**Kick-off: four-axis cleanroom Cartesian robot, arm type**

Our customer rents out assembly cells to makers of lenses and sensors. It needs a pick-and-place robot with a fixed horizontal axis, an overhanging arm and a tool shaft that lifts and turns. We plan 200 a year. Crews change with every hire, so units get run into their ends at full speed. That must do no damage. Leads that flex must be replaceable on site with hand tools.

**Motion.** Strokes: X 650, Y 450, Z 150 mm, R 360 degrees. Payload: 3 kg, tool included. Speeds: 1,000 mm/s on X, Y and Z, 1,020 degrees/s on R. X and Y reach full speed in 0.25 s. R does so in 0.1 s with a tool of 0.02 kg m². The load must not drop when power is cut.

**Place.** Class 10 room, running round the clock. House exhaust takes up to 100 Nl/min through 8 mm tubes. Exposed metal is bonded to IEC 60204-1.

**Fit**
- The pedestal has two rows of five M6 screws from below, rows 123 mm apart, pitch 200 mm. Two 5 mm pins stand on the centreline, 600 mm apart, each midway between the last two screw pairs at its end.
- The fixed body, sockets included, is at most 1,250 mm long. Nothing stands more than 800 mm above the pedestal's face.
- The shaft's lower end works from 60 mm above that face to 60 mm below it, beside the pedestal.
- Tools clamp on a 14 h7 shaft and need 20 mm of it.
- Two people lift the robot: 50 kg at most.
- The customer's cabinet drives four 200 V servo motors with resolvers, up to 200 W each, and has one switched 24 V output and one powered 24 V input per axis. One power and one signal cable come from it.
- The tool needs 24 wires of 0.3 mm² on 25-pin D-subs, and three 6 mm air tubes.

We machine, fabricate and assemble in house. Regular suppliers cast, forge, mould, extrude, print, cut gears, coat and sell standard drive parts.

# The design

## What the overhanging arm asks for

I estimate the moving masses at 18.2 kg for the X slider with the arm, 8 kg for the Y slider with the head, 1.2 kg for the lifting parts and 3 kg for the payload.

- **X thrust:** 30.4 kg × 4 m/s² = 122 N, plus 16 N for the screw's inertia, and seal drag.
- **Roll on the X guides:** at full Y stroke the shaft is 627 mm from the X centreline. 12.2 kg × 9.81 × 0.627 = 75 N m. The arm's own weight adds about 45 and braking Y there about 10, so 130 N m in all.
- **Z thrust:** to touch 1,000 mm/s within 150 mm, Z needs 6.7 m/s². 4.2 kg × (9.81 + 6.7) = 69 N.
- **R torque:** 17.8 rad/s in 0.1 s with 0.02 kg m² = 3.6 N m.

## Choices that set the layout

| Question | Taken | Alternative | Why it loses |
|---|---|---|---|
| Closing the axis slot | Steel strip, lifted over the slider | Bellows each side of the slider | Folded to a fifth, each needs 162 mm. The slider leaves 91 and 43, so X grows from 1,108 to about 1,300 mm |
| Screw lead, X and Y | 20 mm, 3,000 rpm | 10 mm, 6,000 rpm | The 824 mm X screw whirls near 3,800 rpm (13.7 mm root, nut ignored) |
| Lift and turn | Spline shaft, both motors fixed | Slide carrying R motor and reducer | 1.2 kg more to lift: 5.4 × 16.5 = 89 N instead of 69, and R's leads would flex at every lift |
| R drive | Belt stepping up 60:42 into a 50:1 reducer | Same reducer, belt 1:1 | The motor would turn at 8,500 rpm; it is good for 6,000 |

## One axis section, used twice

X and Y share one extruded base, 136 mm wide, and differ in length and motor. Two size 15 rails stand 80 mm apart with four blocks. The roll gives 130 / 0.08 = 1.6 kN per rail, or 0.8 kN per block, against 11.4 kN.

The carriage is one piece from the blocks to the load pads, so no bolted neck carries the arm. A shoulder on it lies against the first rail's blocks and sets the arm square. The ball nut has 0.4 mm of diametral float and is tightened last.

The motor is in line with the screw. On X its tail reaches 56 mm past the base into the wiring box, which is needed there anyway.

The arm plate is 34 mm thick over the X slider and 22 mm further out. The step saves 297 × 136 × 12 mm of aluminium, 1.3 kg.

| Axis | Needs | Motor | Rated / peak |
|---|---|---|---|
| X | 122 + 16 = 138 N + drag | 200 W, 0.64 N m | 170 / 510 N |
| Y | 12.2 × 4 + 12 for the screw = 61 N + drag | 100 W, 0.32 N m | 84 / 250 N |
| Z | 69 N + screw inertia | 60 W, 0.19 N m | 85 / 255 N |
| R | 3.6 N m | 100 W, 0.32 N m | 5.4 / 18 N m, the reducer's limits |

A 15 mm screw, with a root of 12.5 mm, would whirl near 3,470 rpm on X. 3,000 rpm is 86% of that, and 80% is the usual limit. So both axes have 16 × 20 screws with a root of at least 13.7 mm, and X runs at 3,000 / (3,470 × 13.7 / 12.5) = 79%. Balls of 2.8 mm reach out to 19.5 mm, which leaves 7 mm of wall in the 34 mm nut.

Pairs of angular contact bearings hold each screw at its motor end. The far ends of X and Y float in a 6000 bearing; the top of the Z screw is free.

## Keeping the slots shut

A stainless strip, 62 × 0.1 mm, lies on magnets over the 48 mm slot. Two rollers lift it over the slider and two lay it down again. The far end is slotted, so the strip is drawn straight before it is clamped.

## A head with one moving shaft

The Z screw stands 84 mm behind the spline shaft. A bridge joins its nut to the shaft through a 7001 pair, which passes lift but not rotation. The offset bends the shaft's 12 mm journal: 255 N × 84 mm / 170 mm³ = 126 MPa at peak thrust. The notch at its shoulder and a run into Z's stops come on top and have to be worked out before release.

The spline nut hangs on the reducer's output. An inductive sensor reads a steel flag there for the R origin. A nut alone could work loose and let the sensor turn out of its 0.8 mm gap, so medium-strength threadlocker holds both; a spanner still undoes them.

A spring-applied brake holds Z. The load asks for 41 N × 12 mm / 2π = 0.08 N m; the brake gives 0.3.

A bellows covers the shaft. Its foot rides on a sealed bearing, so R does not twist it. At full speed it pumps about 2,080 mm² × 1 m/s = 125 l/min into the head through an 18 mm vent. Suction takes 45 there; the rest returns through the duct to the arm. Foam closes the seams of the cover and the reducer's ring.

## Leads through two moving ducts

A tall duct runs from base box to arm, an arched one from arm to head. In-line connectors part the head's leads at the arm's end of the arch, and the motor and sensor leads again at the head. The largest, 23 × 10 mm, has a 25.1 mm diagonal and passes the elbow's 26 mm bore once the tubes are out. Air tubes run through in one length. Power and resolver plugs are keyed differently. Earth points are masked from the coat and sit under serrated washers. Such washers also join the end plates to the bases and the lids to their boxes, so the threads in the bases' ends and those for the head box's standoffs are bare too.

Plain screws through coated faces would leave the arm plate, slider plate, apron, head frame, reducer ring, side covers, end brackets and end caps without a sure earth. So one screw in each of these joints, and all four between apron and back plate, has a bare seat and thread and a ribbed washer that fits its counterbore. The slider covers are bare steel and need only one bare thread each. The Z motor plate and the frame's block are masked where they meet, and the bellows ring in its bearing seat.

## Materials and processes at 200 a year

| Pieces | Material | Process and what it asks |
|---|---|---|
| Axis bases, side covers | 6063-T6 | Extruded, 336 m of base a year; underside and rail seats milled |
| Carriages | 6061-T6 | Extruded; seats and shoulder cut in one set-up |
| Brackets, arm plate, end pieces, bridge, apron, other plates | 6061-T6 | Milled; paired bores in one set-up |
| Head frame, reducer ring | 6061-T6 | Milled from a block |
| Wiring boxes, lids, lead guards | 5052-H32 | Laser-cut; folded where needed |
| Rear head box | 6063-T6 | Sawn square tube |
| Slider covers, strip clamps; origin dog | Stainless 304; 430 | Laser-cut; covers and dog bent |
| Head cover | ABS | Injection moulded, 2.5 mm wall, 0.75° draft |
| Z motor cover | PA12 | Nylon powder printing |
| Rollers; pins and stop collar | Acetal; stainless 303 | Turned |
| Retainers, spacers; bellows ring | 11SMnPb30; 6061-T6 | Turned |
| Gaskets | Closed-cell foam | Laser-cut |

Motors, screws, rails, spline, reducer, couplings, bearings, belt, bellows, ducts, connectors and rubber stops are bought.

## Building and servicing it

1. Rails, blocks and carriage go on the base, then the motor bracket with its bearings, the screw, the end bracket and the motor.
2. Side covers slide in from the sides. Rollers, strip and slider cover follow.
3. The arm plate goes on X, and the finished Y axis on the plate. Dowels locate both.
4. The head is built on its frame and hung on the Y slider by the apron.
5. The harness, already plugged in the arm's box, is plugged in the head and the base box, then both are closed.

With the head on the arm, two plugged holes in its frame reach the Z coupling's screws.

## Check against the brief

| Target | Verdict |
|---|---|
| Strokes | Met: 650, 450, 150 mm and 360°, with 5 mm spare at each linear end |
| 3 kg; speeds; run-up times | To be tested: thrust and torque suffice, and the X screw runs at 79% of its whirling speed, but the reducer's input speed needs proof, and the whirl of the Z screw, free at its top and turning at 5,000 rpm, has to be worked out |
| Hit at full speed, no damage | To be tested. Two bumpers should take X's 20 J in 10 to 12 mm; nothing else meets within 14. At a mean 45 m/s² the loaded head alone then puts 12.2 × 45 × 0.627 = 344 N m of yaw on the X guides, or 344 / (2 × 0.066) = 2.6 kN on each block. Z's hit is still to be calculated. R has no stop, so the controller must keep it from winding up the tool's leads |
| Load held without power | Met at standstill: 0.3 against 0.08 N m. How far Z runs on after a cut at full speed is to be tested |
| Class 10, round the clock | To be tested. At its peak the bellows drives out 125 l/min against 90 drawn off, so the pressure inside needs a sum first, as does the life of strip, bellows, belt and leads |
| Exhaust 100 Nl/min | Met when set to 45 at each of two fittings |
| Bonding | To be measured: leads earth both bases and the head's back plate, and screws on bare seats carry it on to each coated piece but the bellows ring. Measure down to that ring and the tool shaft, which only greased balls join to the frame |
| Pedestal pattern | Met: five M6 at 200 mm in rows 123 mm apart; pins 600 mm apart, midway between the end pairs |
| Length 1,250 mm | Met: 1,108 |
| Height 800 mm | Met by estimate: a 1,105 mm tall duct, ends at their closest, tops out near 720 |
| Shaft end +60 to −60 mm | Met: +77 to −73 |
| 14 h7 shaft, 20 mm free | Met: 27 |
| 50 kg | Met by estimate: 39 to 41 |
| Cabinet, wires, air | Met for motors (60 to 200 W), 24 V lines (one brake, one sensor), 24 wires and three 6 mm tubes. Open: the power socket has 18 poles for 12 phase, 2 brake and 7 earth cores, so it needs more poles or an earth terminal block behind it |
| Leads changed on site | To be tried |

Weak spots that stay open:

- The spline shaft is the bridge's only guide. I expect about 0.1 mm of sag at the tool with 3 kg; the customer must say whether its work allows that.
- The reducer's input turns at 170 × 50 = 8,500 rpm, which its supplier must confirm for continuous duty. The R motor then runs at 5,950 of its 6,000 rpm. If the supplier can't confirm it, a 30:1 reducer at 5,100 rpm has to be examined.
- The arched duct has only 30 mm to spare at full Y stroke. The way to the stop takes 5 of them and the bumper's squeeze some more; if a trial hit draws it taut, it must be longer.
- X, Y and Z have no limit switches and home on their end stops, which the customer must confirm its cabinet can do.

design.py (build123d, millimetres) builds the pieces and their assembly, and ends with product, the parts list, where each made piece names the folder of its shop programs. Its other words: bodies: what moves as one, the first standing still; joins: how the copies of a body hold; joints: a tree, each at 0 in the pose drawn; stops: copies that meet at the end of a range; couples: gears, screws, belts and cables; springs: their two ends; cables: drawn only; order: each copy with the way it comes from, and how far; show: about six seconds of the product at work; stands: false if it is held, hung or bolted down; mounted: what a wall, door or bench holds; bends: pressed aside as the other moves; edge: stands at a table's edge; carries: the load of its use; yearly: how many are made in a year; spec: the ratings, loads, sizes and flows of such a product; drives: what moves each axis; tools: tool points with their payload. Part 1 of 4:

FILE: design.py
"""Cleanroom Cartesian robot, arm type: X 650, Y 450, Z 150 and R 360, for 3 kg."""

import functools
import math

from build123d import *


UP, DOWN, XP, XN, YP, YN = (0, 0, 1), (0, 0, -1), (1, 0, 0), (-1, 0, 0), (0, 1, 0), (0, -1, 0)
LOW, HIGH = (Align.CENTER, Align.CENTER, Align.MIN), (Align.CENTER, Align.CENTER, Align.MAX)

# ---------------------------------------------------------------- fasteners
PITCH = {3: 0.5, 4: 0.7, 5: 0.8, 6: 1.0}
CLEAR = {3: 3.4, 4: 4.5, 5: 5.5, 6: 6.6}
COUNTERBORE = {3: 6, 4: 8, 5: 10, 6: 11}
CAP_HEAD = {2.5: (4.5, 2), 3: (5.5, 2.5), 4: (7, 3), 5: (8.5, 4), 6: (10, 5)}  # ISO 4762: head, key
BUTTON_HEAD = {3: (5.7, 1.65, 2), 4: (7.6, 2.2, 2.5)}  # ISO 7380: head, height, key
SERRATED = {3: (3.2, 6, 0.4), 4: (4.3, 8, 0.5)}  # DIN 6798 A: bore, outside, thickness when drawn down
RIBBED = {3: (5.5, 3.2, 0.45), 4: (7, 4.3, 0.5), 5: (9, 5.3, 0.6), 6: (10, 6.4, 0.7)}  # fit a cap screw's counterbore: outside, bore, thickness when drawn down
CLINCH = {3: (4.2, 6.3, 1.5), 4: (5.4, 7.9, 2)}  # shank, body, height
PANEL_NUTS = {14: (1, 17, 3), 16: (1, 19, 2.5), 25: (1.5, 30, 3.5), 32: (1.5, 36, 4), 40: (1.5, 46, 5)}  # pitch, flats, height
LEAD_IN = 0.5
PIN_GRIP, RUBBER_GRIP = 0.02, 0.3  # interference of a pressed m6 pin and of a pressed rubber piece
PIN_PLAY, PIN_SLOT = 0.02, 1  # the piece that slips over a pair of pins has one round hole and one slot
NIP = 0.7  # a pair of bearings stands this far out of its seat, so that the retainer clamps even the narrowest pair of ISO 492

# ---------------------------------------------------------------- linear axes
# An axis lies along its own x from the motor end, with z = 0 at its underside.
X_STROKE, Y_STROKE, Z_STROKE, R_RANGE = 650, 450, 150, 360
DEAD_LENGTH = 290
X_LENGTH, Y_LENGTH = X_STROKE + DEAD_LENGTH, Y_STROKE + DEAD_LENGTH
HOME, OVERTRAVEL = 169, 5  # slider's middle at the start of its stroke; free way from each end of X, Y and Z to the stop
X_POSE, Y_POSE = 217, 475
WIDTH, HEIGHT, SEAM, PAD_TOP = 136, 80, 44, 96
WALL_IN, FLOOR, SEAT, LEDGE = 59, 8, 10, 13  # inside of the base
SEAT_IN, SHOULDER, SHOULDER_FREE = 24, 47.5, 48  # the first rail and the brackets lie against the -y shoulder
FOOT_CHAMFER, SEAM_CHAMFER, EDGE_R = 1.5, 0.6, 3
T_SLOT_Z, T_SLOT_MOUTH, T_SLOT_W, T_SLOT_LIP, T_SLOT_DEEP = 22, 4.5, 8, 2, 5.5  # takes M4 square nuts
BOLT_Y, BOLT_DEEP, BOLT_STEP = 61.5, 12, (58, 17)  # the mounting threads end blind under a step in the wall
END_SCREW_Y, END_SCREW_Z, END_SCREW_SEAT = 53.5, 6.5, 4.5
X_BOLTS, X_DOWELS = (70, 270, 470, 670, 870), (170, 770)  # M6 and 5 mm pins for the pedestal
Y_BOLTS, Y_DOWELS = (90, 250, 410), (70, 360)
EARTH_X, EARTH_Z = 16, 13
SLOT, FLANGE_T, COVER_SCREW_Y, COVER_SCREW_SEAT = 24, 4, 62.7, 76.5
COVER_VOID = (60.7, 65.5, 48, 72)
X_COVER_SCREW, Y_COVER_SCREW = 70, 110  # from each end
MAGNET_Y, MAGNET_W, MAGNET_T = 27.5, 5, 1.5

RAIL_Y, RAIL_START, RAIL_SHORT, RAIL_PITCH = 40, 84, 26, 60  # size 15 profile rail
RAIL_W, RAIL_H, RAIL_WAIST, RAIL_SINK = 15, 15, 11, 5.3
BLOCK_X, BLOCK_W, BLOCK_H, BLOCK_GAP, BLOCK_L, BLOCK_STEEL, BLOCK_HOLES = 33, 34, 28, 4.3, 61.4, 39.4, 26
SCREW_Z, SCREW_D, SCREW_LEAD = 42, 16, 20
NUT_D, NUT_L, NUT_FLANGE_D, NUT_FLANGE_T, NUT_FLATS, NUT_PCD = 34, 45, 55, 10, 38, 45
CARRIAGE_L, CARRIAGE_W, CARRIAGE_TOP, CARRIAGE_SEAT = 104, 116, 61, 49.5
KEEL_W, KEEL_Z, NECK_W, NECK_Z, SCREW_WAY = 43, 16, 44, 79.5, 20
DATUM_Z, NUT_FLOAT = 33, 0.4  # a shoulder on the keel lies against the first rail's blocks, and the ball nut finds its own place
TABLE_Z, TABLE_L, TABLE_W, TABLE_TOP, CHANNEL_W = 81, 153, 97, 93, 66
WEB_TOP, OUTER_WEB_X, OUTER_WEB_TOP, ROLLER_SLOT = 89.5, 40, 85.5, 13  # three webs under the strip carry the table
PAD_L, PAD_W, PAD_Y, PAD_HOLE_X, PAD_INNER_X, PAD_PIN_DEEP = 70, 14, 41, 29, 10, 9
SLIDER_L, SLIDER_W, SLIDER_T, SLIDER_SCREW_X = 156, 107, 0.91, 39.5
ROLLER_D, ROLLER_L, ROLLER_Z, LIFT_X, PRESS_X = 10, 63.5, 85.6, 20, 71  # the lifting rollers stand close, so that the strip's crown clears the cover
PIN_D, PIN_L, PIN_TIGHT, PIN_NOSE_D, ROLLER_PLAY = 4, 20, 0.03, 2.98, 0.35  # each roller floats between its pins' shoulders
STRIP_W, STRIP_END = 62, 4
STRIP_T, STRIP_CROWN_R, STRIP_FOOT_R, STRIP_HUMP, STRIP_SLOT = 0.1, 150, 60, 2, 3  # the hump takes 2 mm of its length
CLAMP_L, CLAMP_W, CLAMP_T, CLAMP_X, CLAMP_SCREW_Y = 19, 68, 1.9, 13.5, 17
ANCHOR_L, ANCHOR_W, ANCHOR_T, ANCHOR_SCREW_Y = 26, 47, 7, 8
BRACKET_X, BRACKET_L, BRACKET_W, BRACKET_TOP, FOOT_T = 24, 74, 64, 72, 10.5
EAR_X, NOSE_W = (44, 58), 38  # the ears carry the bumpers; the guide blocks pass beside the nose
FOOT_SCREW_X, FOOT_SCREW_Y = (10, 35), 42
CHAMBER_L, KEY_WINDOW = 54, (23, 36, 26)  # window over the coupling: middle, length, width
FIXED_BEARING, FAR_BEARING, ROLLER_BEARING = (12, 28, 8), (10, 26, 8), (3, 7, 3)  # 7001, 6000, 683
RETAINER_D, RETAINER_BORE, RETAINER_PCD, RETAINER_T, SPACER_D, SPACER_L = 46, 23, 37, 4, 16, 6
COUPLING_X, COUPLING_D, COUPLING_L = BRACKET_X + 7, 30, 32
JOURNAL_L, DRIVE_END_D, DRIVE_END_L = 30, 10, 14
END_BRACKET_T, END_BRACKET_W, END_BRACKET_TOP, END_BRACKET_SEAT, END_BRACKET_SCREW = 24, 112, 62, 30.5, 15
# Two bumpers at each end take 20 J, X at full speed, in 10 to 12 mm; nothing else meets within 14 mm
BUMPER_D, BUMPER_Y, BUMPER_Z, BUMPER_THREAD, BUMPER_STUD = 20, 32, 50, 5, 8
CAP_T, CAP_SCREW_Y, CAP_R, CAP_NOTCH_W, CAP_NOTCH_DEEP, CAP_TAP_Z = 10, 49, 3, 5.2, 4, 8
END_PLATE_T, END_PLATE_H, MOTOR_WINDOW = 10, 82, (72, 11.5, 72.5)  # window: width, from, to
BOX_SCREW_Y, BOX_SCREW_Z, WALL_SCREW_Y, WALL_SCREW_Z = 50, (50, 71), 63.3, 38
ADAPTER_T = 8

# Servo motors: flange, flange thickness, length, pilot, pilot height, bolt circle, shaft, shaft length
MOTOR_200 = (60, 6.5, 80, 50, 3, 70, 14, 25)
MOTOR_100 = (40, 5, 85, 30, 2.5, 46, 8, 25)
MOTOR_60 = (40, 5, 90, 30, 2.5, 46, 8, 25)
RESOLVER_L, BRAKE_L, SOCKET_H, PLUG_W, PLUG_H = 20, 28, 2, 12, 9
SOCKETS_ABREAST, SOCKETS_IN_LINE = ((7, 10), (-7, 10)), ((5, 26), (5, 10))  # across the motor, from its tail
PLUG_NOSES = {"Motor plug": (8, 6, 2), "Resolver plug": (9.5, 4.5, -2)}  # width, height, key: neither enters the other's socket

# ---------------------------------------------------------------- arm and wiring boxes
ARM_X, ARM_Y, ARM_Z = 8, 758, 130  # the Y axis's origin
ARM_PLATE_FROM, ARM_PLATE_STEP, ARM_PLATE_THIN = -60, 143, 22
ARM_PLATE_TO = 440
ARM_TAP_X = 116
PLATE_SEAT = 9  # metal under the heads of the M6 screws
SHEET_T, LIP_W, LIP_HOLE, CORNER_GAP = 1.52, 16, 10, 0.2
ROOT_BOX_L, ROOT_BOX_H, ROOT_LID_SCREWS, ROOT_WINDOW = 132, 71.5, (-52, -6), (54, 46)
BASE_BOX_L, BASE_BOX_W, BASE_BOX_H, BASE_LID_SCREWS = 130, 222, 78.5, (-52, 52)
DUCT_D, DUCT_THREAD, DUCT_BORE, GLAND_D, GLAND_H = 42, 40, 33, 55, 58
ARCH_D, ARCH_THREAD, ARCH_BORE, ELBOW_D, ELBOW_R, ELBOW_OUT, ELBOW_REACH = 34, 32, 26, 43, 28, 34, 52
THREAD_L, CUFF_L = 10, 22
ROOT_GLAND, BASE_GLAND = (-104, 742), (-108, 996)
ROOT_ELBOW, ROOT_ELBOW_LEAN = (-50, 176), 15  # x, z
HEAD_ELBOW, HEAD_ELBOW_LEAN = (6, 122), -48
# Sockets and fittings in the base box's back wall, as x and z
POWER_SOCKET, SIGNAL_SOCKET, BASE_DSUB = (42, 42), (2, 42), (-62, 54)
BASE_AIR, SUCTION = ((-42, 26), (-62, 26), (-82, 26)), ((-104, 26), (-127, 26))
SOCKET_THREAD, AIR_THREAD, SUCTION_THREAD = 25, 14, 16
DSUB_CUTOUT, DSUB_HOLES, DSUB_DEEP = (41, 11.4), 47, 9  # D-sub 25, IEC 60807
JACK_POST = (4.75, 4, 6, 2.84)  # flats, height, M3 stud, 4-40 UNC for the plug's locking screw
BOX_EARTH, HEAD_EARTH, HEAD_BOX_EARTH = (-50, 22), (-16, 138), (12, 30)  # earth screws in end plates, back plate and head box
BARE_D = 12  # each earth point is masked from the coat
TERMINAL_W, TERMINAL_T, TERMINAL_REACH, TERMINAL_TUBE, TERMINAL_CRIMP, SPRING_WASHER_T = 8, 1.6, 14, 4.2, 7, 0.9
# A cable tie on a post grips the harness inside each box, TIE_DROP from the duct fitting's seat
LARGE_BUNDLE, SMALL_BUNDLE, TIE_DROP, POST_D, BASE_POST_L, ROOT_POST_L, HEAD_POST_L = 31, 25, 16, 7.1, 16, 10, 30
TIE_W, TIE_T, TIE_HEAD, TIE_HOLE, TIE_EYE_T = 3.6, 1.2, (6.4, 8.8, 4.6), 4.4, 1.8
# In-line connectors part the harness at both ends of the arched duct; each passes an elbow's bore
LINKS, LINK_L, LINK_NOSE = {"Power": (18, 14), "Signal": (20, 10), "User": (23, 10), "Sensor": (8, 6)}, 26, 7
ROOT_LINK, ROOT_LINK_TURN, ROOT_LINK_Z = (-103, 20), 40, {"User": 17, "Power": 30, "Signal": 43}
HEAD_LINK_Y, HEAD_LINKS = 166, {"Power": (20, 98), "Signal": (20, 113), "Sensor": (14, 85)}

# ---------------------------------------------------------------- head
# The head's origin lies on the shaft's axis, in the seam between frame and cover.
HEAD_Y, HEAD_Z = 554, 250
NOSE_R, COLUMN_L, COVER_H, COVER_WALL, COVER_DRAFT, COVER_EDGE = 39, 70.5, 287, 2.5, 0.75, 5
SEAL_T, SEAL_GAP = 1.5, 1  # foam in the seams under the cover and over the reducer's ring, free and squeezed
COVER_BACK, REAR_H, CABLE_WAY_W, CABLE_WAY_Z = 112.5, 152, 56, (80, 116)
LOBE_ANGLE, LOBE_HALF, LOBE_BACK, LOBE_R, SHELF_Z, SHELF_FALL, LOBE_BLEND = 32, 26, 76, 15, 152, 17, 5
FRAME_T, BOSS_Z, FRAME_BACK, BLOCK_Z = 10, -25, 114, -38
Z_BLOCK = (-35, 27, 61)  # left, right and front of the block round the Z coupling
LUGS, LUG_L, LUG_T, LUG_H, LUG_SCREW_Z = ((-1, 10), (-1, 97), (1, 97)), 12, 8, 12, 6.5
Z_SCREW_Y, Z_SCREW_D, Z_LEAD, Z_SCREW_TOP = 84, 12, 12, 279
Z_BEARING, Z_BOSS_TOP, Z_CHAMBER_D, Z_CHAMBER_TOP = (8, 22, 7), 18, 26, 0  # 708
Z_RETAINER_D, Z_RETAINER_BORE, Z_RETAINER_PCD, Z_SPACER_D, Z_SPACER_L = 38, 18, 30, 12, 7
Z_COUPLING_Z, Z_COUPLING_D, Z_COUPLING_L, Z_JOURNAL_L, Z_DRIVE_END_D, Z_DRIVE_END_L = -35, 20, 26, 27, 6, 11
Z_KEY_THREAD, Z_KEY_DEEP = 6, 8  # two plugged holes in the left wall reach the coupling's screws
Z_NUT_D, Z_NUT_L, Z_NUT_FLANGE_D, Z_NUT_FLANGE_T, Z_NUT_FLATS, Z_NUT_PCD = 22, 30, 38, 6, 24, 30
Z_LEADS, Z_LEAD_WAY, Z_LEAD_PITCH, BUSH_LIP = (-26, 75), (22, 14), 6, 0.5  # a motor plug passes beside the other lead
GUARD_X, GUARD_FOOT, GUARD_W, GUARD_H = 23, 6.5, 38, 100  # a wall each side of the bridge's way keeps the leads out
Z_PLATE_T, Z_SPIGOT, Z_COVER_H, Z_COVER_WALL, Z_COVER_R = 8, 2, 96, 2, 4
Z_COVER = (-36, 29, 61, 111)
Z_EAR_W, Z_EAR_T, Z_EAR_SCREWS = 10, 4, (70, 102)
BRIDGE_Z, BRIDGE_T, BRIDGE_W, BRIDGE_FRONT_R, BRIDGE_REAR_R = 241, 20, 38, 24, 16
SHAFT_D, SHAFT_TIP, SHAFT_TOP = 14, -173, 275  # tool end 14 h7
SPLINE_NUT_D, SPLINE_NUT_L, SPLINE_FLANGE_D, SPLINE_FLANGE_T = 26, 50, 42, 6
GROOVE_R, GROOVE_FROM = 1, -120
REDUCER_RATIO, REDUCER_D, REDUCER_FLANGE_D, REDUCER_FLANGE_T, REDUCER_PCD = 50, 54, 74, 7, 64  # size 14
REDUCER_DEPTH, OUTPUT_Z, OUTPUT_D, OUTPUT_PCD, OUTPUT_PILOT, INPUT_D, INPUT_BORE = 26, -44, 45, 34, 25, 20, 16
SENSOR_D, SENSOR_PITCH, SENSOR_L, SENSOR_Z, SENSOR_GAP = 5, 0.5, 18, -47.5, 0.8  # it looks at the dog's flag under the reducer
HOLDER_W, HOLDER_Y, HOLDER_H, HOLDER_SCREW_X = 17, (35, 41), 10, 5.5
DOG_T, DOG_R, DOG_W, DOG_H = 0.91, 25.2, 7, 6.5
VENT_Y, VENT_D, VENT_WALL, VENT_MOUTH = 47, 18, 3.5, 30  # the bellows breathes into the head's cover
RING_Z, RING_FLOOR, RING_BORE, CUFF_D, CUFF_BORE, BELLOWS_CUFF = -55, 2.5, 55, 46, 41, 7
BELLOWS_D, BELLOWS_WALL, BELLOWS_FOLDS, BAND_W, BAND_T = 57, 0.5, 20, 4, 0.8
COLLAR_Z, COLLAR_D, COLLAR_T, COLLAR_STEP, COLLAR_TOP, COLLAR_TURN = -146, 60, 11, 2, -119, 12  # the collar's nose carries the upper damper
END_RING_Z, END_RING_D, END_RING_T, END_BEARING = -134.5, 58, 3, (20, 32, 7)  # 6804-2RS: its seals close the foot of the bellows
SHIELD_GAP, LIP_GAP = 0.3, 0.02  # to a bearing's inner ring; a seal's lip rubs on it and is drawn just clear
DAMPER_D, DAMPER_NOSE = 22, 3
BELT_PITCH, BELT_W, BELT_TEETH, REDUCER_TEETH, MOTOR_TEETH, BELT_CENTRES = 2, 6, 115, 42, 60, 63.74
PULLEY_Z, PULLEY_FACE, PULLEY_FLANGE, PULLEY_HUB_L = 4, 7, 1, 7
POST_TOP, POST_X, POST_Y, POST_SCREWS, R_PLATE_T = 24, (-26, 2), (24, 35), (-19, -5), 6  # from the R motor's axis
HEAD_W, PLATE_T, BACK_PLATE_Z, APRON_BOLT_X, APRON_BOLT_Z = 84, 10, (-107, 155), 33, (-59, -87)
FRAME_SCREW_X, FRAME_SCREW_Z, FRAME_DOWEL, APRON_DOWEL = 21, (-6, -20), (11.5, -4.5), (15, -70)
SLIDER_PLATE_T = 16
SLIDER_PLATE_SCREWS, SLIDER_PLATE_DOWELS = (-21, 0, 21), (-34, 34)
HEAD_BOX_L, HEAD_BOX_WALL, HEAD_BOX_R, HEAD_LID_T, STANDOFF_AT = 110.1, 2, 3, 1.9, 35.8
STANDOFF_L = 110  # a tenth shorter than the box, which the lid clamps
HEAD_DSUB, HEAD_AIR = (46, 16), ((26, -16), (46, -16), (66, -16))  # along the box and above its middle
GASKET_T, GASKET_W, RECESS_FLAT = 5, 11, 9.5

HEAD_X = ARM_X + Y_POSE
HEAD_BOX_Z = BACK_PLATE_Z[1] - HEAD_W / 2
SLIDER_PLATE_Z = ARM_Z + PAD_TOP - HEAD_Z
X_SLIDER_Y = X_LENGTH + CAP_T - X_POSE
BEARING_X = BRACKET_X + CHAMBER_L
SHOULDER_X = BEARING_X + 2 * FIXED_BEARING[2]
NEAR_BUMPER_L = HOME - OVERTRAVEL - CARRIAGE_L / 2 - BRACKET_X - EAR_X[1]
FAR_BUMPER_L = DEAD_LENGTH - END_BRACKET_T - HOME - OVERTRAVEL - CARRIAGE_L / 2
END_BEARING_Z = COLLAR_Z + COLLAR_T + COLLAR_STEP
BELLOWS_Z = END_RING_Z + END_RING_T
FOLDS_Z = (BELLOWS_Z + BELLOWS_CUFF, RING_Z - BELLOWS_CUFF)
Z_MOTOR_Z = BLOCK_Z - Z_PLATE_T - Z_SPIGOT
R_MOTOR_Z = POST_TOP + R_PLATE_T
Z_DAMPER_L = BRIDGE_Z + BRIDGE_T + Z_NUT_FLANGE_T - Z_NUT_L - Z_STROKE - OVERTRAVEL - Z_BOSS_TOP - RETAINER_T
UPPER_DAMPER_L = OUTPUT_Z - SPLINE_NUT_L - OVERTRAVEL - COLLAR_TOP


# ================================================================ features

def at(point, way=UP, turn=0):
    """A place with its z along way."""
    across = XP if abs(way[0]) < 0.9 else YP
    normal = Vector(way).normalized()
    return Location(Plane(point, x_dir=Vector(across) - normal * normal.dot(Vector(across)), z_dir=normal)) * Rot(0, 0, turn)


def polar(radius, angle, centre=(0, 0)):
    return centre[0] + radius * math.cos(math.radians(angle)), centre[1] + radius * math.sin(math.radians(angle))


def bolt_circle(diameter, angles=(45, 135, 225, 315), centre=(0, 0)):
    return [polar(diameter / 2, a, centre) for a in angles]


def corners(x, y, centre=(0, 0)):
    return [(centre[0] + i * x, centre[1] + j * y) for i in (-1, 1) for j in (-1, 1)]


def on_z(z, points):
    return [(x, y, z) for x, y in points]


def on_x(x, points):
    return [(x, y, z) for y, z in points]


def on_y(y, points):
    return [(x, y, z) for x, z in points]


def block(x, y, z, mode=Mode.ADD):
    """A box between two values of each coordinate."""
    with Locations((sum(x) / 2, sum(y) / 2, sum(z) / 2)):
        Box(abs(x[1] - x[0]), abs(y[1] - y[0]), abs(z[1] - z[0]), mode=mode)


def span(size, middle=0):
    return middle - size / 2, middle + size / 2


def disc(d, z0, z1, centre=(0, 0), mode=Mode.ADD):
    with Locations((*centre, min(z0, z1))):
        Cylinder(d / 2, abs(z1 - z0), align=LOW, mode=mode)


def bore(way, points, d, depth, lead=0):
    """Holes into a face that looks along way, with a lead-in chamfer."""
    with Locations(*[at(p, way) for p in points]):
        Cylinder(d / 2, depth, align=HIGH, mode=Mode.SUBTRACT)
        if lead:
            Cone(d / 2, d / 2 + lead, lead, align=HIGH, mode=Mode.SUBTRACT)


def tapped(way, points, d, depth):
    """Blind threads; the drill goes three pitches deeper."""
    bore(way, points, d - PITCH[d], depth + 3 * PITCH[d])
    bore(way, points, d, depth)


def dowelled(way, points, d, depth):
    """Blind H7 holes; the drill goes a millimetre deeper than the reamer."""
    bore(way, points, round(d - 0.2, 1), depth + 1)
    bore(way, points, d, depth, 0.3)


def tight(d):
    """The reamer for a hole into which a pin is pressed."""
    return round(d - PIN_GRIP, 2)


def easy(d):
    """The reamer for a hole that slips over a pin."""
    return round(d + PIN_PLAY, 2)


def pin_slot(way, points, d):
    """The second pin's slot, in line with the first pin, as a sketch on a face that looks along way."""
    first, second = map(Vector, points)
    with BuildSketch(Plane(second, x_dir=second - first, z_dir=way)) as slot:
        SlotCenterToCenter(PIN_SLOT, easy(d))
    return slot.sketch


def located(way, points, d, depth):
    """A round hole and a slot for a pair of pins, so that an error in their pitch doesn't bind them."""
    dowelled(way, points[:1], easy(d), depth)
    extrude(pin_slot(way, points, d), amount=-depth, mode=Mode.SUBTRACT)


def counterbored(way, points, d, thickness, seat):
    """Clearance holes for cap screws, with seat of metal left under the head."""
    bore(way, points, CLEAR[d], thickness)
    bore(way, points, COUNTERBORE[d], thickness - seat)


def rounded(x, y, radius):
    """A rectangle with round corners, as a sketch."""
    with BuildSketch() as sketch:
        with Locations((sum(x) / 2, sum(y) / 2)):
            RectangleRounded(x[1] - x[0], y[1] - y[0], radius)
    return sketch.sketch


def outline(points):
    """A polygon of (x, y) and (x, y, corner radius), as a sketch."""
    area = sum(a[0] * b[1] - a[1] * b[0] for a, b in zip(points, [*points[1:], points[0]]))
    with BuildSketch() as sketch:
        Polygon(*[p[:2] for p in (points if area > 0 else points[::-1])], align=None)
        for x, y, radius in (p for p in points if len(p) == 3):
            fillet(sketch.vertices().sort_by_distance((x, y, 0))[0], radius)
    return sketch.sketch


def mirrored(half):
    return [*half, *[(-p[0], *p[1:]) for p in half[::-1]]]


def prism(sketch, plane, start, end, mode=Mode.ADD):
    """The sketch, laid in the plane and extruded between two offsets of it."""
    extrude(plane.offset(start) * sketch, amount=end - start, dir=plane.z_dir, mode=mode)


def turned(profile):
    """A solid of revolution about z, from (radius, z)."""
    with BuildPart() as part:
        revolve(Plane.XZ * outline(profile), Axis.Z)
    return part.part


def hex_socket(z, key, depth):
    with BuildSketch() as socket:
        RegularPolygon(key / 2, 6, major_radius=False)
    prism(socket.sketch, Plane.XY, z - depth, z, Mode.SUBTRACT)


# ================================================================ linear axes: made pieces

def base_section(stock=0):
    """The extrusion's outline; stock is left on the underside and the rail seats."""
    side, slot = WIDTH / 2, T_SLOT_Z
    wall = [(side - FOOT_CHAMFER - stock, -stock), (side, FOOT_CHAMFER),
            (side, slot - T_SLOT_MOUTH / 2), (side - T_SLOT_LIP, slot - T_SLOT_MOUTH / 2), (side - T_SLOT_LIP, slot - T_SLOT_W / 2),
            (side - T_SLOT_DEEP, slot - T_SLOT_W / 2), (side - T_SLOT_DEEP, slot + T_SLOT_W / 2),
            (side - T_SLOT_LIP, slot + T_SLOT_W / 2), (side - T_SLOT_LIP, slot + T_SLOT_MOUTH / 2), (side, slot + T_SLOT_MOUTH / 2),
            (side, SEAM - SEAM_CHAMFER), (side - SEAM_CHAMFER, SEAM), (WALL_IN, SEAM),
            (WALL_IN, BOLT_STEP[1]), BOLT_STEP, (BOLT_STEP[0], LEDGE)]

    def half(shoulder):
        return wall + [(shoulder - stock, LEDGE), (shoulder - stock, SEAT + stock), (SEAT_IN + stock, SEAT + stock), (SEAT_IN - SEAT + FLOOR, FLOOR)]

    return half(SHOULDER_FREE) + [(-y, z) for y, z in half(SHOULDER)[::-1]]


def rail_length(length):
    return length - RAIL_START - RAIL_SHORT


def rail_holes(length):
    """From the rail's start."""
    count = int((rail_length(length) - 12) // RAIL_PITCH) + 1
    return [rail_length(length) / 2 + (k - (count - 1) / 2) * RAIL_PITCH for k in range(count)]


def rail_screws(length):
    return [(RAIL_START + x, side * RAIL_Y) for x in rail_holes(length) for side in (-1, 1)]


def cover_screws(length, inset):
    return inset, length / 2, length - inset


FOOT_SCREWS = [(x, side * FOOT_SCREW_Y) for x in FOOT_SCREW_X for side in (-1, 1)]
END_BRACKET_SCREWS = [(-END_BRACKET_SCREW, side * FOOT_SCREW_Y) for side in (-1, 1)]
BUMPERS = [(side * BUMPER_Y, BUMPER_Z) for side in (-1, 1)]
END_SCREWS = [(side * END_SCREW_Y, END_SCREW_Z) for side in (-1, 1)]
WALL_SCREWS = [(side * WALL_SCREW_Y, WALL_SCREW_Z) for side in (-1, 1)]


def base(length, bolts, inset, earth_side):
    with BuildPart() as part:
        prism(outline(base_section()), Plane.YZ, 0, length)
        bore(UP, on_z(SEAT, rail_screws(length)), 4, SEAT)
        bore(UP, [(BRACKET_X + x, y, SEAT) for x, y in FOOT_SCREWS], 6, SEAT)
        bore(UP, [(length + x, y, SEAT) for x, y in END_BRACKET_SCREWS], 6, SEAT)
        tapped(DOWN, [(x, side * BOLT_Y, 0) for x in bolts for side in (-1, 1)], 6, BOLT_DEEP)
        tapped(UP, [(x, side * COVER_SCREW_Y, SEAM) for x in cover_screws(length, inset) for side in (-1, 1)], 3, 9)
        tapped(XN, on_x(0, END_SCREWS), 4, 10.5)
        tapped(XN, on_x(0, WALL_SCREWS), 3, 7.5)
        tapped((0, earth_side, 0), [(EARTH_X, earth_side * WIDTH / 2, EARTH_Z)], 3, 6)
    return part.part


X_BASE_PINS, Y_BASE_PINS = ([(x, 0, 0) for x in row] for row in (X_DOWELS, Y_DOWELS))


def make_x_base():
    with BuildPart() as part:
        add(base(X_LENGTH, X_BOLTS, X_COVER_SCREW, 1))
        located(DOWN, X_BASE_PINS, 5, FLOOR)
    return part.part


def make_y_base():
    with BuildPart() as part:
        add(base(Y_LENGTH, Y_BOLTS, Y_COVER_SCREW, -1))
        located(DOWN, Y_BASE_PINS, 5, FLOOR)
    return part.part


def side_cover_section():
    """Outline and void of the extrusion."""
    side, (near, far), under = WIDTH / 2, span(MAGNET_W, MAGNET_Y), HEIGHT - FLANGE_T
    y0, y1, z0, z1 = COVER_VOID
    return ([(WALL_IN, SEAM), (side - SEAM_CHAMFER, SEAM), (side, SEAM + SEAM_CHAMFER), (side, HEIGHT, EDGE_R), (far, HEIGHT), (far, HEIGHT - MAGNET_T),
             (near, HEIGHT - MAGNET_T), (near, HEIGHT), (SLOT, HEIGHT), (SLOT, under), (WALL_IN, under, 2)],
            [(y0, z0), (y1, z0), (y1, z1), (y0, z1)])


def side_cover(length, inset):
    with BuildPart() as part:
        shell, void = side_cover_section()
        prism(outline(shell), Plane.YZ, 0, length)
        prism(outline(void), Plane.YZ, 0, length, Mode.SUBTRACT)
        counterbored(UP, [(x, COVER_SCREW_Y, HEIGHT) for x in cover_screws(length, inset)], 3, HEIGHT - SEAM, COVER_SCREW_SEAT - SEAM)
    return part.part


def make_x_side_cover():
    return side_cover(X_LENGTH, X_COVER_SCREW)


def make_y_side_cover():
    return side_cover(Y_LENGTH, Y_COVER_SCREW)


BLOCK_SCREWS = [p for middle in corners(BLOCK_X, RAIL_Y) for p in corners(BLOCK_HOLES / 2, BLOCK_HOLES / 2, middle)]
NUT_SCREWS = bolt_circle(NUT_PCD, (60, 120, 240, 300), (0, SCREW_Z))
PAD_SCREWS, PAD_DOWELS = corners(PAD_HOLE_X, PAD_Y), [(0, -PAD_Y), (0, PAD_Y)]
ALL_PAD_SCREWS = PAD_SCREWS + corners(PAD_INNER_X, PAD_Y)  # the arm takes all eight, the head the outer four
SLIDER_SCREWS = corners(SLIDER_SCREW_X, PAD_Y)
ROLLERS = (-LIFT_X, LIFT_X, -PRESS_X, PRESS_X)


def carriage_section(stock=0):
    """The extrusion's outline; stock is left on the pads, the seats of the blocks and the datum shoulder."""
    keel, seat, datum, top = KEEL_W / 2, SEAT + BLOCK_H - stock, RAIL_Y - BLOCK_W / 2 + stock, PAD_TOP + stock
    upper = [(CARRIAGE_W / 2, seat), (CARRIAGE_W / 2, CARRIAGE_TOP), (NECK_W / 2, CARRIAGE_TOP), (NECK_W / 2, TABLE_Z, 1.4),
             (TABLE_W / 2, TABLE_Z), (TABLE_W / 2, top), (CHANNEL_W / 2, top), (CHANNEL_W / 2, WEB_TOP)]
    return outline([(keel, KEEL_Z), (keel, seat), *mirrored(upper), (-datum, seat), (-datum, DATUM_Z), (-keel, DATUM_Z), (-keel, KEEL_Z)])


def table_pockets():
    """The ways of strip and rollers in the table's channel, as sketch and floor."""
    pockets = {"way of the strip": ((OUTER_WEB_X, TABLE_L / 2 + 6), 5, NECK_Z), "top of the outer web": ((LIFT_X - 5, OUTER_WEB_X + 10), 5, OUTER_WEB_TOP),
               "slot of the roller": (span(ROLLER_SLOT, LIFT_X), 3.3, NECK_Z)}
    return {name: ([rounded(sorted(side * x for x in ends), span(CHANNEL_W), radius) for side in (-1, 1)], floor) for name, (ends, radius, floor) in pockets.items()}


def make_carriage():
    """Keel, deck, neck and table are one piece; the guide blocks' screws are reached through the table's channel and beside it."""
    with BuildPart() as part:
        prism(carriage_section(), Plane.YZ, *span(TABLE_L))
        for side in (-1, 1):
            block((side * CARRIAGE_L / 2, side * TABLE_L / 2), span(CARRIAGE_W), (KEEL_Z, TABLE_Z), Mode.SUBTRACT)
        block(span(TABLE_L), span(TABLE_W), (TABLE_TOP, PAD_TOP), Mode.SUBTRACT)
        for y in (-PAD_Y, PAD_Y):
            prism(rounded(span(PAD_L), span(PAD_W, y), 3), Plane.XY, TABLE_TOP, PAD_TOP)
        for rooms, floor in table_pockets().values():
            for room in rooms:
                prism(room, Plane.XY, floor, TABLE_TOP, Mode.SUBTRACT)
        counterbored(UP, on_z(CARRIAGE_TOP, BLOCK_SCREWS), 4, CARRIAGE_TOP - SEAT - BLOCK_H, CARRIAGE_SEAT - SEAT - BLOCK_H)
        bore(XP, [(CARRIAGE_L / 2, 0, SCREW_Z)], SCREW_WAY, CARRIAGE_L)
        bore(XP, [(CARRIAGE_L / 2, 0, SCREW_Z)], NUT_D + NUT_FLOAT, NUT_L - NUT_FLANGE_T + 1, LEAD_IN)
        tapped(XP, on_x(CARRIAGE_L / 2, NUT_SCREWS), 5, 12)
        bore(UP, on_z(PAD_TOP, ALL_PAD_SCREWS), 6, PAD_TOP - TABLE_Z)
        dowelled(UP, on_z(PAD_TOP, PAD_DOWELS), tight(5), 8)
        tapped(UP, on_z(TABLE_TOP, SLIDER_SCREWS), 3, 6.5)
        for way in (YP, YN):
            bore(way, [(x, way[1] * TABLE_W / 2, ROLLER_Z) for x in ROLLERS], PIN_D, (TABLE_W - CHANNEL_W) / 2, 0.3)
    return part.part


def bend(centre, thickness, axis, length, quadrant):
    """A right-angled bend of inner radius one thickness; quadrant says which way its outside looks."""
    plane = Plane.YZ if axis == "x" else Plane.XZ
    with BuildSketch() as arc:
        with Locations(centre):
            Circle(2 * thickness)
            Circle(thickness, mode=Mode.SUBTRACT)
            Rectangle(3 * thickness, 3 * thickness, align=tuple(Align.MIN if q > 0 else Align.MAX for q in quadrant), mode=Mode.INTERSECT)
    prism(arc.sketch, plane, -length / 2, length / 2)


def pan(length, width, height, t, lip=0):
    """A folded tray, its floor's outside on z = 0; the walls along x close the corners and carry the lips."""
    x, y, ear = length / 2 - 2 * t, width / 2 - 2 * t, 3 * t
    top = height - 2 * t if lip else height
    with BuildPart() as part:
        block((-x, x), (-y, y), (0, t))
        for s in (-1, 1):
            bend((s * y, 2 * t), t, "x", 2 * x, (s, -1))
            block((-x, x), (s * (y + t), s * width / 2), (2 * t, top))
            block(span(length), (s * (y + t), s * width / 2), (ear, top - t if lip else top))
            bend((s * x, 2 * t), t, "y", 2 * y, (s, -1))
            block((s * (x + t), s * length / 2), (-y, y), (2 * t, ear))
            block((s * (x + t), s * length / 2), span(width - 2 * t - 2 * CORNER_GAP), (ear, height))
            if lip:
                bend((s * y, top), t, "x", 2 * x, (s, 1))
                block((-x, x), (s * (width / 2 - lip), s * y), (height - t, height))
    return part.part


SLIDER_H = TABLE_TOP + SLIDER_T - TABLE_Z


def make_slider_cover():
    with BuildPart() as part:
        add(pan(SLIDER_L, SLIDER_W, SLIDER_H, SLIDER_T))
        for y in (-PAD_Y, PAD_Y):
            prism(rounded(span(PAD_L + 0.6), span(PAD_W + 0.6, y), 3), Plane.XY, 0, SLIDER_T, Mode.SUBTRACT)
        bore(DOWN, on_z(0, SLIDER_SCREWS), CLEAR[3], SLIDER_T)
    return part.part


def make_roller():
    with BuildPart() as part:
        disc(ROLLER_D, *span(ROLLER_L))
        disc(ROLLER_BEARING[0] + 2, *span(ROLLER_L), mode=Mode.SUBTRACT)
        for way in (UP, DOWN):
            bore(way, [(0, 0, way[2] * ROLLER_L / 2)], ROLLER_BEARING[1] - 0.08, ROLLER_BEARING[2], 0.3)  # 683, pressed in
    return part.part


def make_roller_pin():
    """Its body is pressed flush into the carriage; its nose slips into the 683, whose inner ring stops at the shoulder."""
    nose, body, shoulder = PIN_NOSE_D / 2, (PIN_D + PIN_TIGHT) / 2, (TABLE_W - ROLLER_L) / 2 - ROLLER_PLAY
    return turned([(0, 0), (body, 0), (body, shoulder - 0.5), (body - 0.15, shoulder), (nose, shoulder), (nose, PIN_L - 0.3), (nose - 0.3, PIN_L), (0, PIN_L)])


def make_strip_clamp():
    with BuildPart() as part:
        prism(rounded(span(CLAMP_L), span(CLAMP_W), 1.5), Plane.XY, 0, CLAMP_T)
        bore(DOWN, [(0, side * CLAMP_SCREW_Y, 0) for side in (-1, 1)], CLEAR[3], CLAMP_T)
    return part.part


ANCHOR_SCREWS = [(side * ANCHOR_SCREW_Y, HEIGHT - ANCHOR_T / 2) for side in (-1, 1)]


def make_strip_anchor():
    with BuildPart() as part:
        block((0, ANCHOR_L), span(ANCHOR_W), (HEIGHT - ANCHOR_T, HEIGHT))
        bore(UP, [(CLAMP_X, side * CLAMP_SCREW_Y, HEIGHT) for side in (-1, 1)], 3, ANCHOR_T)
        tapped(XN, on_x(0, ANCHOR_SCREWS), 3, 7.5)
    return part.part


RETAINER_SCREWS = bolt_circle(RETAINER_PCD, centre=(0, SCREW_Z))
MOTOR_SCREWS = bolt_circle(MOTOR_200[5], centre=(0, SCREW_Z))
DIAGONAL = (45, 225)


def make_motor_bracket():
    with BuildPart() as part:
        block((0, EAR_X[1]), span(2 * SHOULDER), (SEAT, SEAT + FOOT_T))
        half = [(BRACKET_W / 2, 0), (BRACKET_W / 2, EAR_X[0], 10), (SHOULDER, EAR_X[0]), (SHOULDER, EAR_X[1]), (NOSE_W / 2, EAR_X[1]), (NOSE_W / 2, BRACKET_L)]
        prism(outline([(x, y, *radius) for y, x, *radius in mirrored(half)]), Plane.XY, SEAT, BRACKET_TOP)
        bore(XN, [(0, 0, SCREW_Z)], MOTOR_200[3], CHAMBER_L + NIP, LEAD_IN)  # motor pilot 50 H7
        bore(XN, [(CHAMBER_L + NIP, 0, SCREW_Z)], FIXED_BEARING[1], 2 * FIXED_BEARING[2] - NIP, LEAD_IN)  # 7001 pair, H7
        bore(XP, [(BRACKET_L, 0, SCREW_Z)], RETAINER_BORE, BRACKET_L)
        middle, length, width = KEY_WINDOW
        prism(rounded(span(length, middle), span(width), 6), Plane.XY, SCREW_Z + 16, BRACKET_TOP, Mode.SUBTRACT)
        bore(UP, on_z(SEAT + FOOT_T, FOOT_SCREWS), CLEAR[6], FOOT_T)
        tapped(XN, on_x(0, MOTOR_SCREWS), 4, 11)
        counterbored(XP, on_x(BRACKET_L, RETAINER_SCREWS), 3, BRACKET_L - CHAMBER_L - NIP, 20 - RETAINER_T - NIP)
        tapped(XP, on_x(EAR_X[1], BUMPERS), BUMPER_THREAD, BUMPER_STUD + 1.5)
    return part.part


def make_bearing_retainer():
    with BuildPart() as part:
        disc(RETAINER_D, 0, RETAINER_T)
        disc(RETAINER_BORE, 0, RETAINER_T, mode=Mode.SUBTRACT)
        bore(DOWN, on_z(0, bolt_circle(RETAINER_PCD)), 3, RETAINER_T)
    return part.part


def sleeve(outside, inside, length):
    with BuildPart() as part:
        disc(outside, 0, length)
        disc(inside, 0, length, mode=Mode.SUBTRACT)
    return part.part


def make_bearing_spacer():
    return sleeve(SPACER_D, FIXED_BEARING[0] + 0.2, SPACER_L)


def make_motor_adapter():
    """Carries the 40 mm motor in the bracket of the 60 mm one; the spigot points to +z."""
    with BuildPart() as part:
        prism(rounded(span(MOTOR_200[0]), span(MOTOR_200[0]), 4), Plane.XY, -ADAPTER_T, 0)
        disc(MOTOR_200[3] - 0.04, 0, MOTOR_200[4])
        bore(DOWN, [(0, 0, -ADAPTER_T)], MOTOR_100[3], ADAPTER_T + MOTOR_200[4], LEAD_IN)  # motor pilot 30 H7
        bore(DOWN, on_z(-ADAPTER_T, bolt_circle(MOTOR_200[5])), CLEAR[4], ADAPTER_T)
        bore(UP, on_z(MOTOR_200[4], bolt_circle(MOTOR_100[5], DIAGONAL)), 10, MOTOR_200[4])
        bore(DOWN, on_z(-ADAPTER_T, bolt_circle(MOTOR_100[5], DIAGONAL)), 4, ADAPTER_T)
    return part.part


CAP_SCREWS = [(side * CAP_SCREW_Y, SCREW_Z) for side in (-1, 1)]


def make_end_bracket():
    """Its outer face, x = 0, lies at the base's far end."""
    with BuildPart() as part:
        half = [(SHOULDER, SEAT), (SHOULDER, LEDGE + 1), (END_BRACKET_W / 2, LEDGE + 1), (END_BRACKET_W / 2, END_BRACKET_TOP), (ANCHOR_W / 2, END_BRACKET_TOP), (ANCHOR_W / 2, HEIGHT)]
        prism(outline(mirrored(half)), Plane.YZ, -END_BRACKET_T, 0)
        bore(XP, [(0, 0, SCREW_Z)], FAR_BEARING[1], END_BRACKET_T, LEAD_IN)  # 6000, H7, free to float
        counterbored(UP, on_z(END_BRACKET_TOP, END_BRACKET_SCREWS), 6, END_BRACKET_TOP - SEAT, END_BRACKET_SEAT - SEAT)
        tapped(UP, [(-CLAMP_X, side * CLAMP_SCREW_Y, HEIGHT) for side in (-1, 1)], 3, 7.5)
        tapped(XP, on_x(0, CAP_SCREWS), 4, 8.5)
        tapped(XN, on_x(-END_BRACKET_T, BUMPERS), BUMPER_THREAD, BUMPER_STUD + 1.5)
    return part.part


def make_end_cap():
    with BuildPart() as part:
        with BuildSketch(Plane.YZ):
            add(rounded(span(WIDTH), (0, HEIGHT), CAP_R))
            with Locations((-WIDTH / 2, T_SLOT_Z), (WIDTH / 2, T_SLOT_Z)):  # the ends of the T-slots
                SlotOverall(2 * CAP_NOTCH_DEEP, CAP_NOTCH_W, mode=Mode.SUBTRACT)
        extrude(amount=CAP_T)
        chamfer(part.faces().sort_by(Axis.X)[-1].edges(), 0.8)
        counterbored(XP, on_x(CAP_T, CAP_SCREWS), 4, CAP_T, 5)
        tapped(YN, [(CAP_T / 2, -WIDTH / 2, CAP_TAP_Z)], 3, 5)  # for a clip on the user's cable
    return part.part


BOX_SCREWS = [(side * BOX_SCREW_Y, z) for side in (-1, 1) for z in BOX_SCREW_Z]


def make_end_plate():
    with BuildPart() as part:
        prism(rounded(span(WIDTH), (0, END_PLATE_H), CAP_R), Plane.YZ, -END_PLATE_T, 0)
        prism(rounded(span(MOTOR_WINDOW[0]), MOTOR_WINDOW[1:], 5.5), Plane.YZ, -END_PLATE_T, 0, Mode.SUBTRACT)
        bore(XN, on_x(-END_PLATE_T, END_SCREWS), CLEAR[4], END_PLATE_T)
        bore(XN, on_x(-END_PLATE_T, END_SCREWS), SERRATED[4][1] + 1, END_PLATE_T - END_SCREW_SEAT)
        counterbored(XN, on_x(-END_PLATE_T, ANCHOR_SCREWS + WALL_SCREWS), 3, END_PLATE_T, 6)
        bore(XP, on_x(0, BOX_SCREWS), CLEAR[4], END_PLATE_T)
        bore(XP, on_x(0, [BOX_EARTH]), 4, END_PLATE_T)
    return part.part


# ================================================================ arm and wiring boxes: made pieces

ARM_PLATE_T = ARM_Z - PAD_TOP
ARM_SCREWS = [(y, X_SLIDER_Y - ARM_Y + x) for x, y in ALL_PAD_SCREWS]
ARM_PAD_DOWELS = [(y, X_SLIDER_Y - ARM_Y) for _, y in PAD_DOWELS]
ARM_BOLTS = [(ARM_X + x, side * BOLT_Y) for x in Y_BOLTS for side in (-1, 1)]
ARM_DOWELS = [(ARM_X + x, 0) for x in Y_DOWELS]


def make_arm_plate():
    """Its top, z = 0, carries the Y base; x = 0 lies over the middle of the X axis."""
    with BuildPart() as part:
        block((ARM_PLATE_FROM, ARM_PLATE_TO), span(WIDTH), (-ARM_PLATE_THIN, 0))
        block((ARM_PLATE_FROM, ARM_PLATE_STEP), span(WIDTH), (-ARM_PLATE_T, 0))
        chamfer(part.faces().sort_by(Axis.Z)[-1].edges(), 1)
        counterbored(UP, on_z(0, ARM_SCREWS), 6, ARM_PLATE_T, PLATE_SEAT)
        located(DOWN, on_z(-ARM_PLATE_T, ARM_PAD_DOWELS), 5, PAD_PIN_DEEP)
        dowelled(UP, on_z(0, ARM_DOWELS), tight(5), 9)
        for x, y in ARM_BOLTS:
            thickness = ARM_PLATE_T if x < ARM_PLATE_STEP else ARM_PLATE_THIN
            counterbored(DOWN, [(x, y, -thickness)], 6, thickness, PLATE_SEAT)
        tapped(YN, [(ARM_TAP_X, -WIDTH / 2, -5)], 3, 5)  # for a clip on the user's cable
    return part.part


def tie_eye(bundle):
    """From a tie's middle to the seat of its eye, and along that seat to the screw."""
    return (bundle + TIE_T + TIE_HEAD[0]) / 2, bundle / 2 + TIE_HEAD[2] + TIE_HOLE


# The root box hangs floor up: its own y and z run against the arm's.
ROOT_BOX_X = -END_PLATE_T - ROOT_BOX_L / 2
ROOT_LIP_HOLES = [(x, side * (WIDTH / 2 - LIP_HOLE)) for x in ROOT_LID_SCREWS for side in (-1, 1)]
ROOT_GLAND_HOLE = (ROOT_GLAND[0] - ARM_X - ROOT_BOX_X, ARM_Y - ROOT_GLAND[1])
ROOT_ELBOW_HOLE = (ROOT_ELBOW[0] - ARM_X - ROOT_BOX_X, ARM_Z + END_PLATE_H - ROOT_ELBOW[1])
ROOT_BOX_EARTH = (ROOT_BOX_L / 2, -BOX_EARTH[0], END_PLATE_H - BOX_EARTH[1])
ROOT_POST = (-ROOT_BOX_L / 2, ROOT_GLAND_HOLE[1] + tie_eye(LARGE_BUNDLE)[1], TIE_DROP)


def make_root_box():
    with BuildPart() as part:
        add(pan(ROOT_BOX_L, WIDTH, ROOT_BOX_H, SHEET_T, LIP_W))
        bore(DOWN, [(*ROOT_GLAND_HOLE, 0)], DUCT_THREAD + 0.5, SHEET_T)
        bore(YN, on_y(-WIDTH / 2, [ROOT_ELBOW_HOLE]), ARCH_THREAD + 0.5, SHEET_T)
        prism(rounded(span(ROOT_WINDOW[0]), span(ROOT_WINDOW[1], END_PLATE_H - SCREW_Z), 4), Plane.YZ, ROOT_BOX_L / 2 - SHEET_T, ROOT_BOX_L / 2, Mode.SUBTRACT)
        bore(XP, [(ROOT_BOX_L / 2, -y, END_PLATE_H - z) for y, z in BOX_SCREWS], CLINCH[4][0], SHEET_T)
        bore(UP, on_z(ROOT_BOX_H, ROOT_LIP_HOLES), CLINCH[3][0], SHEET_T)
        bore(XP, [ROOT_BOX_EARTH], CLEAR[4], SHEET_T)
        bore(XN, [ROOT_POST], POST_D, SHEET_T)
    return part.part


def make_root_box_lid():
    with BuildPart() as part:
        prism(rounded(span(ROOT_BOX_L), span(WIDTH), 2), Plane.XY, 0, SHEET_T)
        bore(DOWN, on_z(0, ROOT_LIP_HOLES), CLEAR[3], SHEET_T)
    return part.part


# The base box lies as the X axis does; it reaches out to the left, under the tall duct.
BASE_BOX_X, BASE_BOX_Y = -END_PLATE_T - BASE_BOX_L / 2, (WIDTH - BASE_BOX_W) / 2
BASE_BOX_BACK = X_LENGTH + CAP_T + END_PLATE_T + BASE_BOX_L
BASE_LIP_HOLES = [(x, side * (BASE_BOX_W / 2 - LIP_HOLE)) for x in BASE_LID_SCREWS for side in (-1, 1)]
BASE_GLAND_HOLE = (X_LENGTH + CAP_T - BASE_GLAND[1] - BASE_BOX_X, BASE_GLAND[0] - BASE_BOX_Y)
BASE_BOX_EARTH = (BASE_BOX_L / 2, BOX_EARTH[0] - BASE_BOX_Y, BOX_EARTH[1])
BASE_POST = (BASE_BOX_L / 2, BASE_GLAND_HOLE[1] - tie_eye(LARGE_BUNDLE)[1], HEIGHT - TIE_DROP)


def dsub_cutout(centre):
    with BuildSketch() as sketch:
        with Locations(centre):
            RectangleRounded(*DSUB_CUTOUT, 2.5)
    return sketch.sketch


def dsub_holes(centre):
    return [(centre[0] + side * DSUB_HOLES / 2, centre[1]) for side in (-1, 1)]

def make_base_box():
    def back(points):
        return [(-BASE_BOX_L / 2, x - BASE_BOX_Y, z) for x, z in points]

    with BuildPart() as part:
        add(pan(BASE_BOX_L, BASE_BOX_W, BASE_BOX_H, SHEET_T, LIP_W))
        prism(rounded(span(MOTOR_WINDOW[0], -BASE_BOX_Y), (SEAT, HEIGHT + 10), 4), Plane.YZ, BASE_BOX_L / 2 - SHEET_T, BASE_BOX_L / 2, Mode.SUBTRACT)
        bore(XP, [(BASE_BOX_L / 2, y - BASE_BOX_Y, z) for y, z in BOX_SCREWS], CLINCH[4][0], SHEET_T)
        bore(UP, on_z(BASE_BOX_H, BASE_LIP_HOLES), CLINCH[3][0], SHEET_T)
        bore(XP, [BASE_BOX_EARTH], CLEAR[4], SHEET_T)
        bore(XP, [BASE_POST], POST_D, SHEET_T)
        for points, d in (((POWER_SOCKET, SIGNAL_SOCKET), SOCKET_THREAD + 0.5), (BASE_AIR, AIR_THREAD + 0.5), (SUCTION, SUCTION_THREAD + 0.5), (dsub_holes(BASE_DSUB), 3.1)):
            bore(XN, back(points), d, SHEET_T)
        prism(dsub_cutout(back([BASE_DSUB])[0][1:]), Plane.YZ, -BASE_BOX_L / 2, SHEET_T - BASE_BOX_L / 2, Mode.SUBTRACT)
    return part.part


def make_base_box_lid():
    with BuildPart() as part:
        prism(rounded(span(BASE_BOX_L), span(BASE_BOX_W), 2), Plane.XY, 0, SHEET_T)
        bore(DOWN, on_z(0, BASE_LIP_HOLES), CLEAR[3], SHEET_T)
        bore(DOWN, [(*BASE_GLAND_HOLE, 0)], DUCT_THREAD + 0.5, SHEET_T)
    return part.part


# ================================================================ head: made pieces

APRON_Y = FRAME_BACK + PLATE_T
SLIDER_PLATE_FRONT = HEAD_Y + APRON_Y + PLATE_T - ARM_Y
APRON_SCREWS, APRON_PINS = ([(x, SLIDER_PLATE_Z + SLIDER_PLATE_T / 2) for x in row] for row in (SLIDER_PLATE_SCREWS, SLIDER_PLATE_DOWELS))
APRON_BOLTS = [(side * APRON_BOLT_X, z) for side in (-1, 1) for z in APRON_BOLT_Z]
APRON_DOWELS = [(side * APRON_DOWEL[0], APRON_DOWEL[1]) for side in (-1, 1)]
FRAME_SCREWS = [(side * FRAME_SCREW_X, z) for side in (-1, 1) for z in FRAME_SCREW_Z]
FRAME_DOWELS = [(side * FRAME_DOWEL[0], FRAME_DOWEL[1]) for side in (-1, 1)]
LID_SCREWS = [(-STANDOFF_AT, -STANDOFF_AT), (STANDOFF_AT, -STANDOFF_AT), (STANDOFF_AT, STANDOFF_AT), (-STANDOFF_AT, 2)]  # the fourth keeps clear of the elbow
STANDOFFS = [(x, HEAD_BOX_Z + z) for x, z in LID_SCREWS]
Z_AXIS = (0, Z_SCREW_Y)
RING_ANGLES = [a for a in range(0, 360, 45) if a != 90]  # of the flange's eight holes, one lies over the air way
Z_MOTOR_SCREWS = bolt_circle(MOTOR_60[5], (135, 315), Z_AXIS)
HOLDER_SCREWS = [(side * HOLDER_SCREW_X, sum(HOLDER_Y) / 2) for side in (-1, 1)]
LUG_X = NOSE_R - COVER_WALL - 0.4
HEAD_POST = (HEAD_BOX_L + HEAD_LID_T - TIE_DROP, HEAD_ELBOW[1] - HEAD_BOX_Z + tie_eye(SMALL_BUNDLE)[1])
# The gasket lies in a recess of the back plate that leans as the cover's back does, and is squeezed by 37 % all round.
GASKET_H = CABLE_WAY_Z[1] + GASKET_W
RECESS_SLOPE = math.tan(math.radians(COVER_DRAFT))
RECESS_DEEP = (GASKET_H - RECESS_FLAT) * RECESS_SLOPE


def make_slider_plate():
    with BuildPart() as part:
        block(span(HEAD_W), (SLIDER_PLATE_FRONT, WIDTH / 2), (0, SLIDER_PLATE_T))
        counterbored(UP, on_z(SLIDER_PLATE_T, PAD_SCREWS), 6, SLIDER_PLATE_T, PLATE_SEAT)
        located(DOWN, on_z(0, PAD_DOWELS), 5, PAD_PIN_DEEP)
        tapped(YN, [(x, SLIDER_PLATE_FRONT, SLIDER_PLATE_T / 2) for x in SLIDER_PLATE_SCREWS], 5, 13)
        dowelled(YN, [(x, SLIDER_PLATE_FRONT, SLIDER_PLATE_T / 2) for x in SLIDER_PLATE_DOWELS], tight(5), 9.5)
    return part.part


def make_apron():
    with BuildPart() as part:
        block(span(HEAD_W), (0, PLATE_T), (BACK_PLATE_Z[0], SLIDER_PLATE_Z + SLIDER_PLATE_T))
        counterbored(YN, on_y(0, APRON_SCREWS), 5, PLATE_T, 4)
        bore(YN, on_y(0, APRON_BOLTS), 6, PLATE_T)
        bore(YN, on_y(0, APRON_DOWELS), tight(5), PLATE_T, 0.3)
        located(YP, on_y(PLATE_T, APRON_PINS), 5, PLATE_T)
    return part.part


def make_back_plate():
    with BuildPart() as part:
        block(span(HEAD_W), (0, PLATE_T), BACK_PLATE_Z)
        prism(outline([(0, 0), (RECESS_DEEP, 0), (RECESS_DEEP, RECESS_FLAT), (0, GASKET_H)]), Plane.YZ, *span(HEAD_W), Mode.SUBTRACT)
        prism(rounded(span(CABLE_WAY_W), CABLE_WAY_Z, 6), Plane.XZ, -PLATE_T, 0, Mode.SUBTRACT)
        counterbored(YN, on_y(0, APRON_BOLTS), 6, PLATE_T, 3.5)
        counterbored(YP, on_y(PLATE_T, FRAME_SCREWS), 5, PLATE_T, 4)
        located(YP, on_y(PLATE_T, APRON_DOWELS), 5, PLATE_T)
        located(YN, on_y(0, FRAME_DOWELS), 4, PLATE_T)
        bore(YP, on_y(PLATE_T, [*STANDOFFS, HEAD_EARTH]), 4, PLATE_T)
    return part.part


def in_lobe(along, across):
    """A point given from the R motor's axis, along and across the belt."""
    return polar(across, LOBE_ANGLE + 90, polar(BELT_CENTRES + along, LOBE_ANGLE))
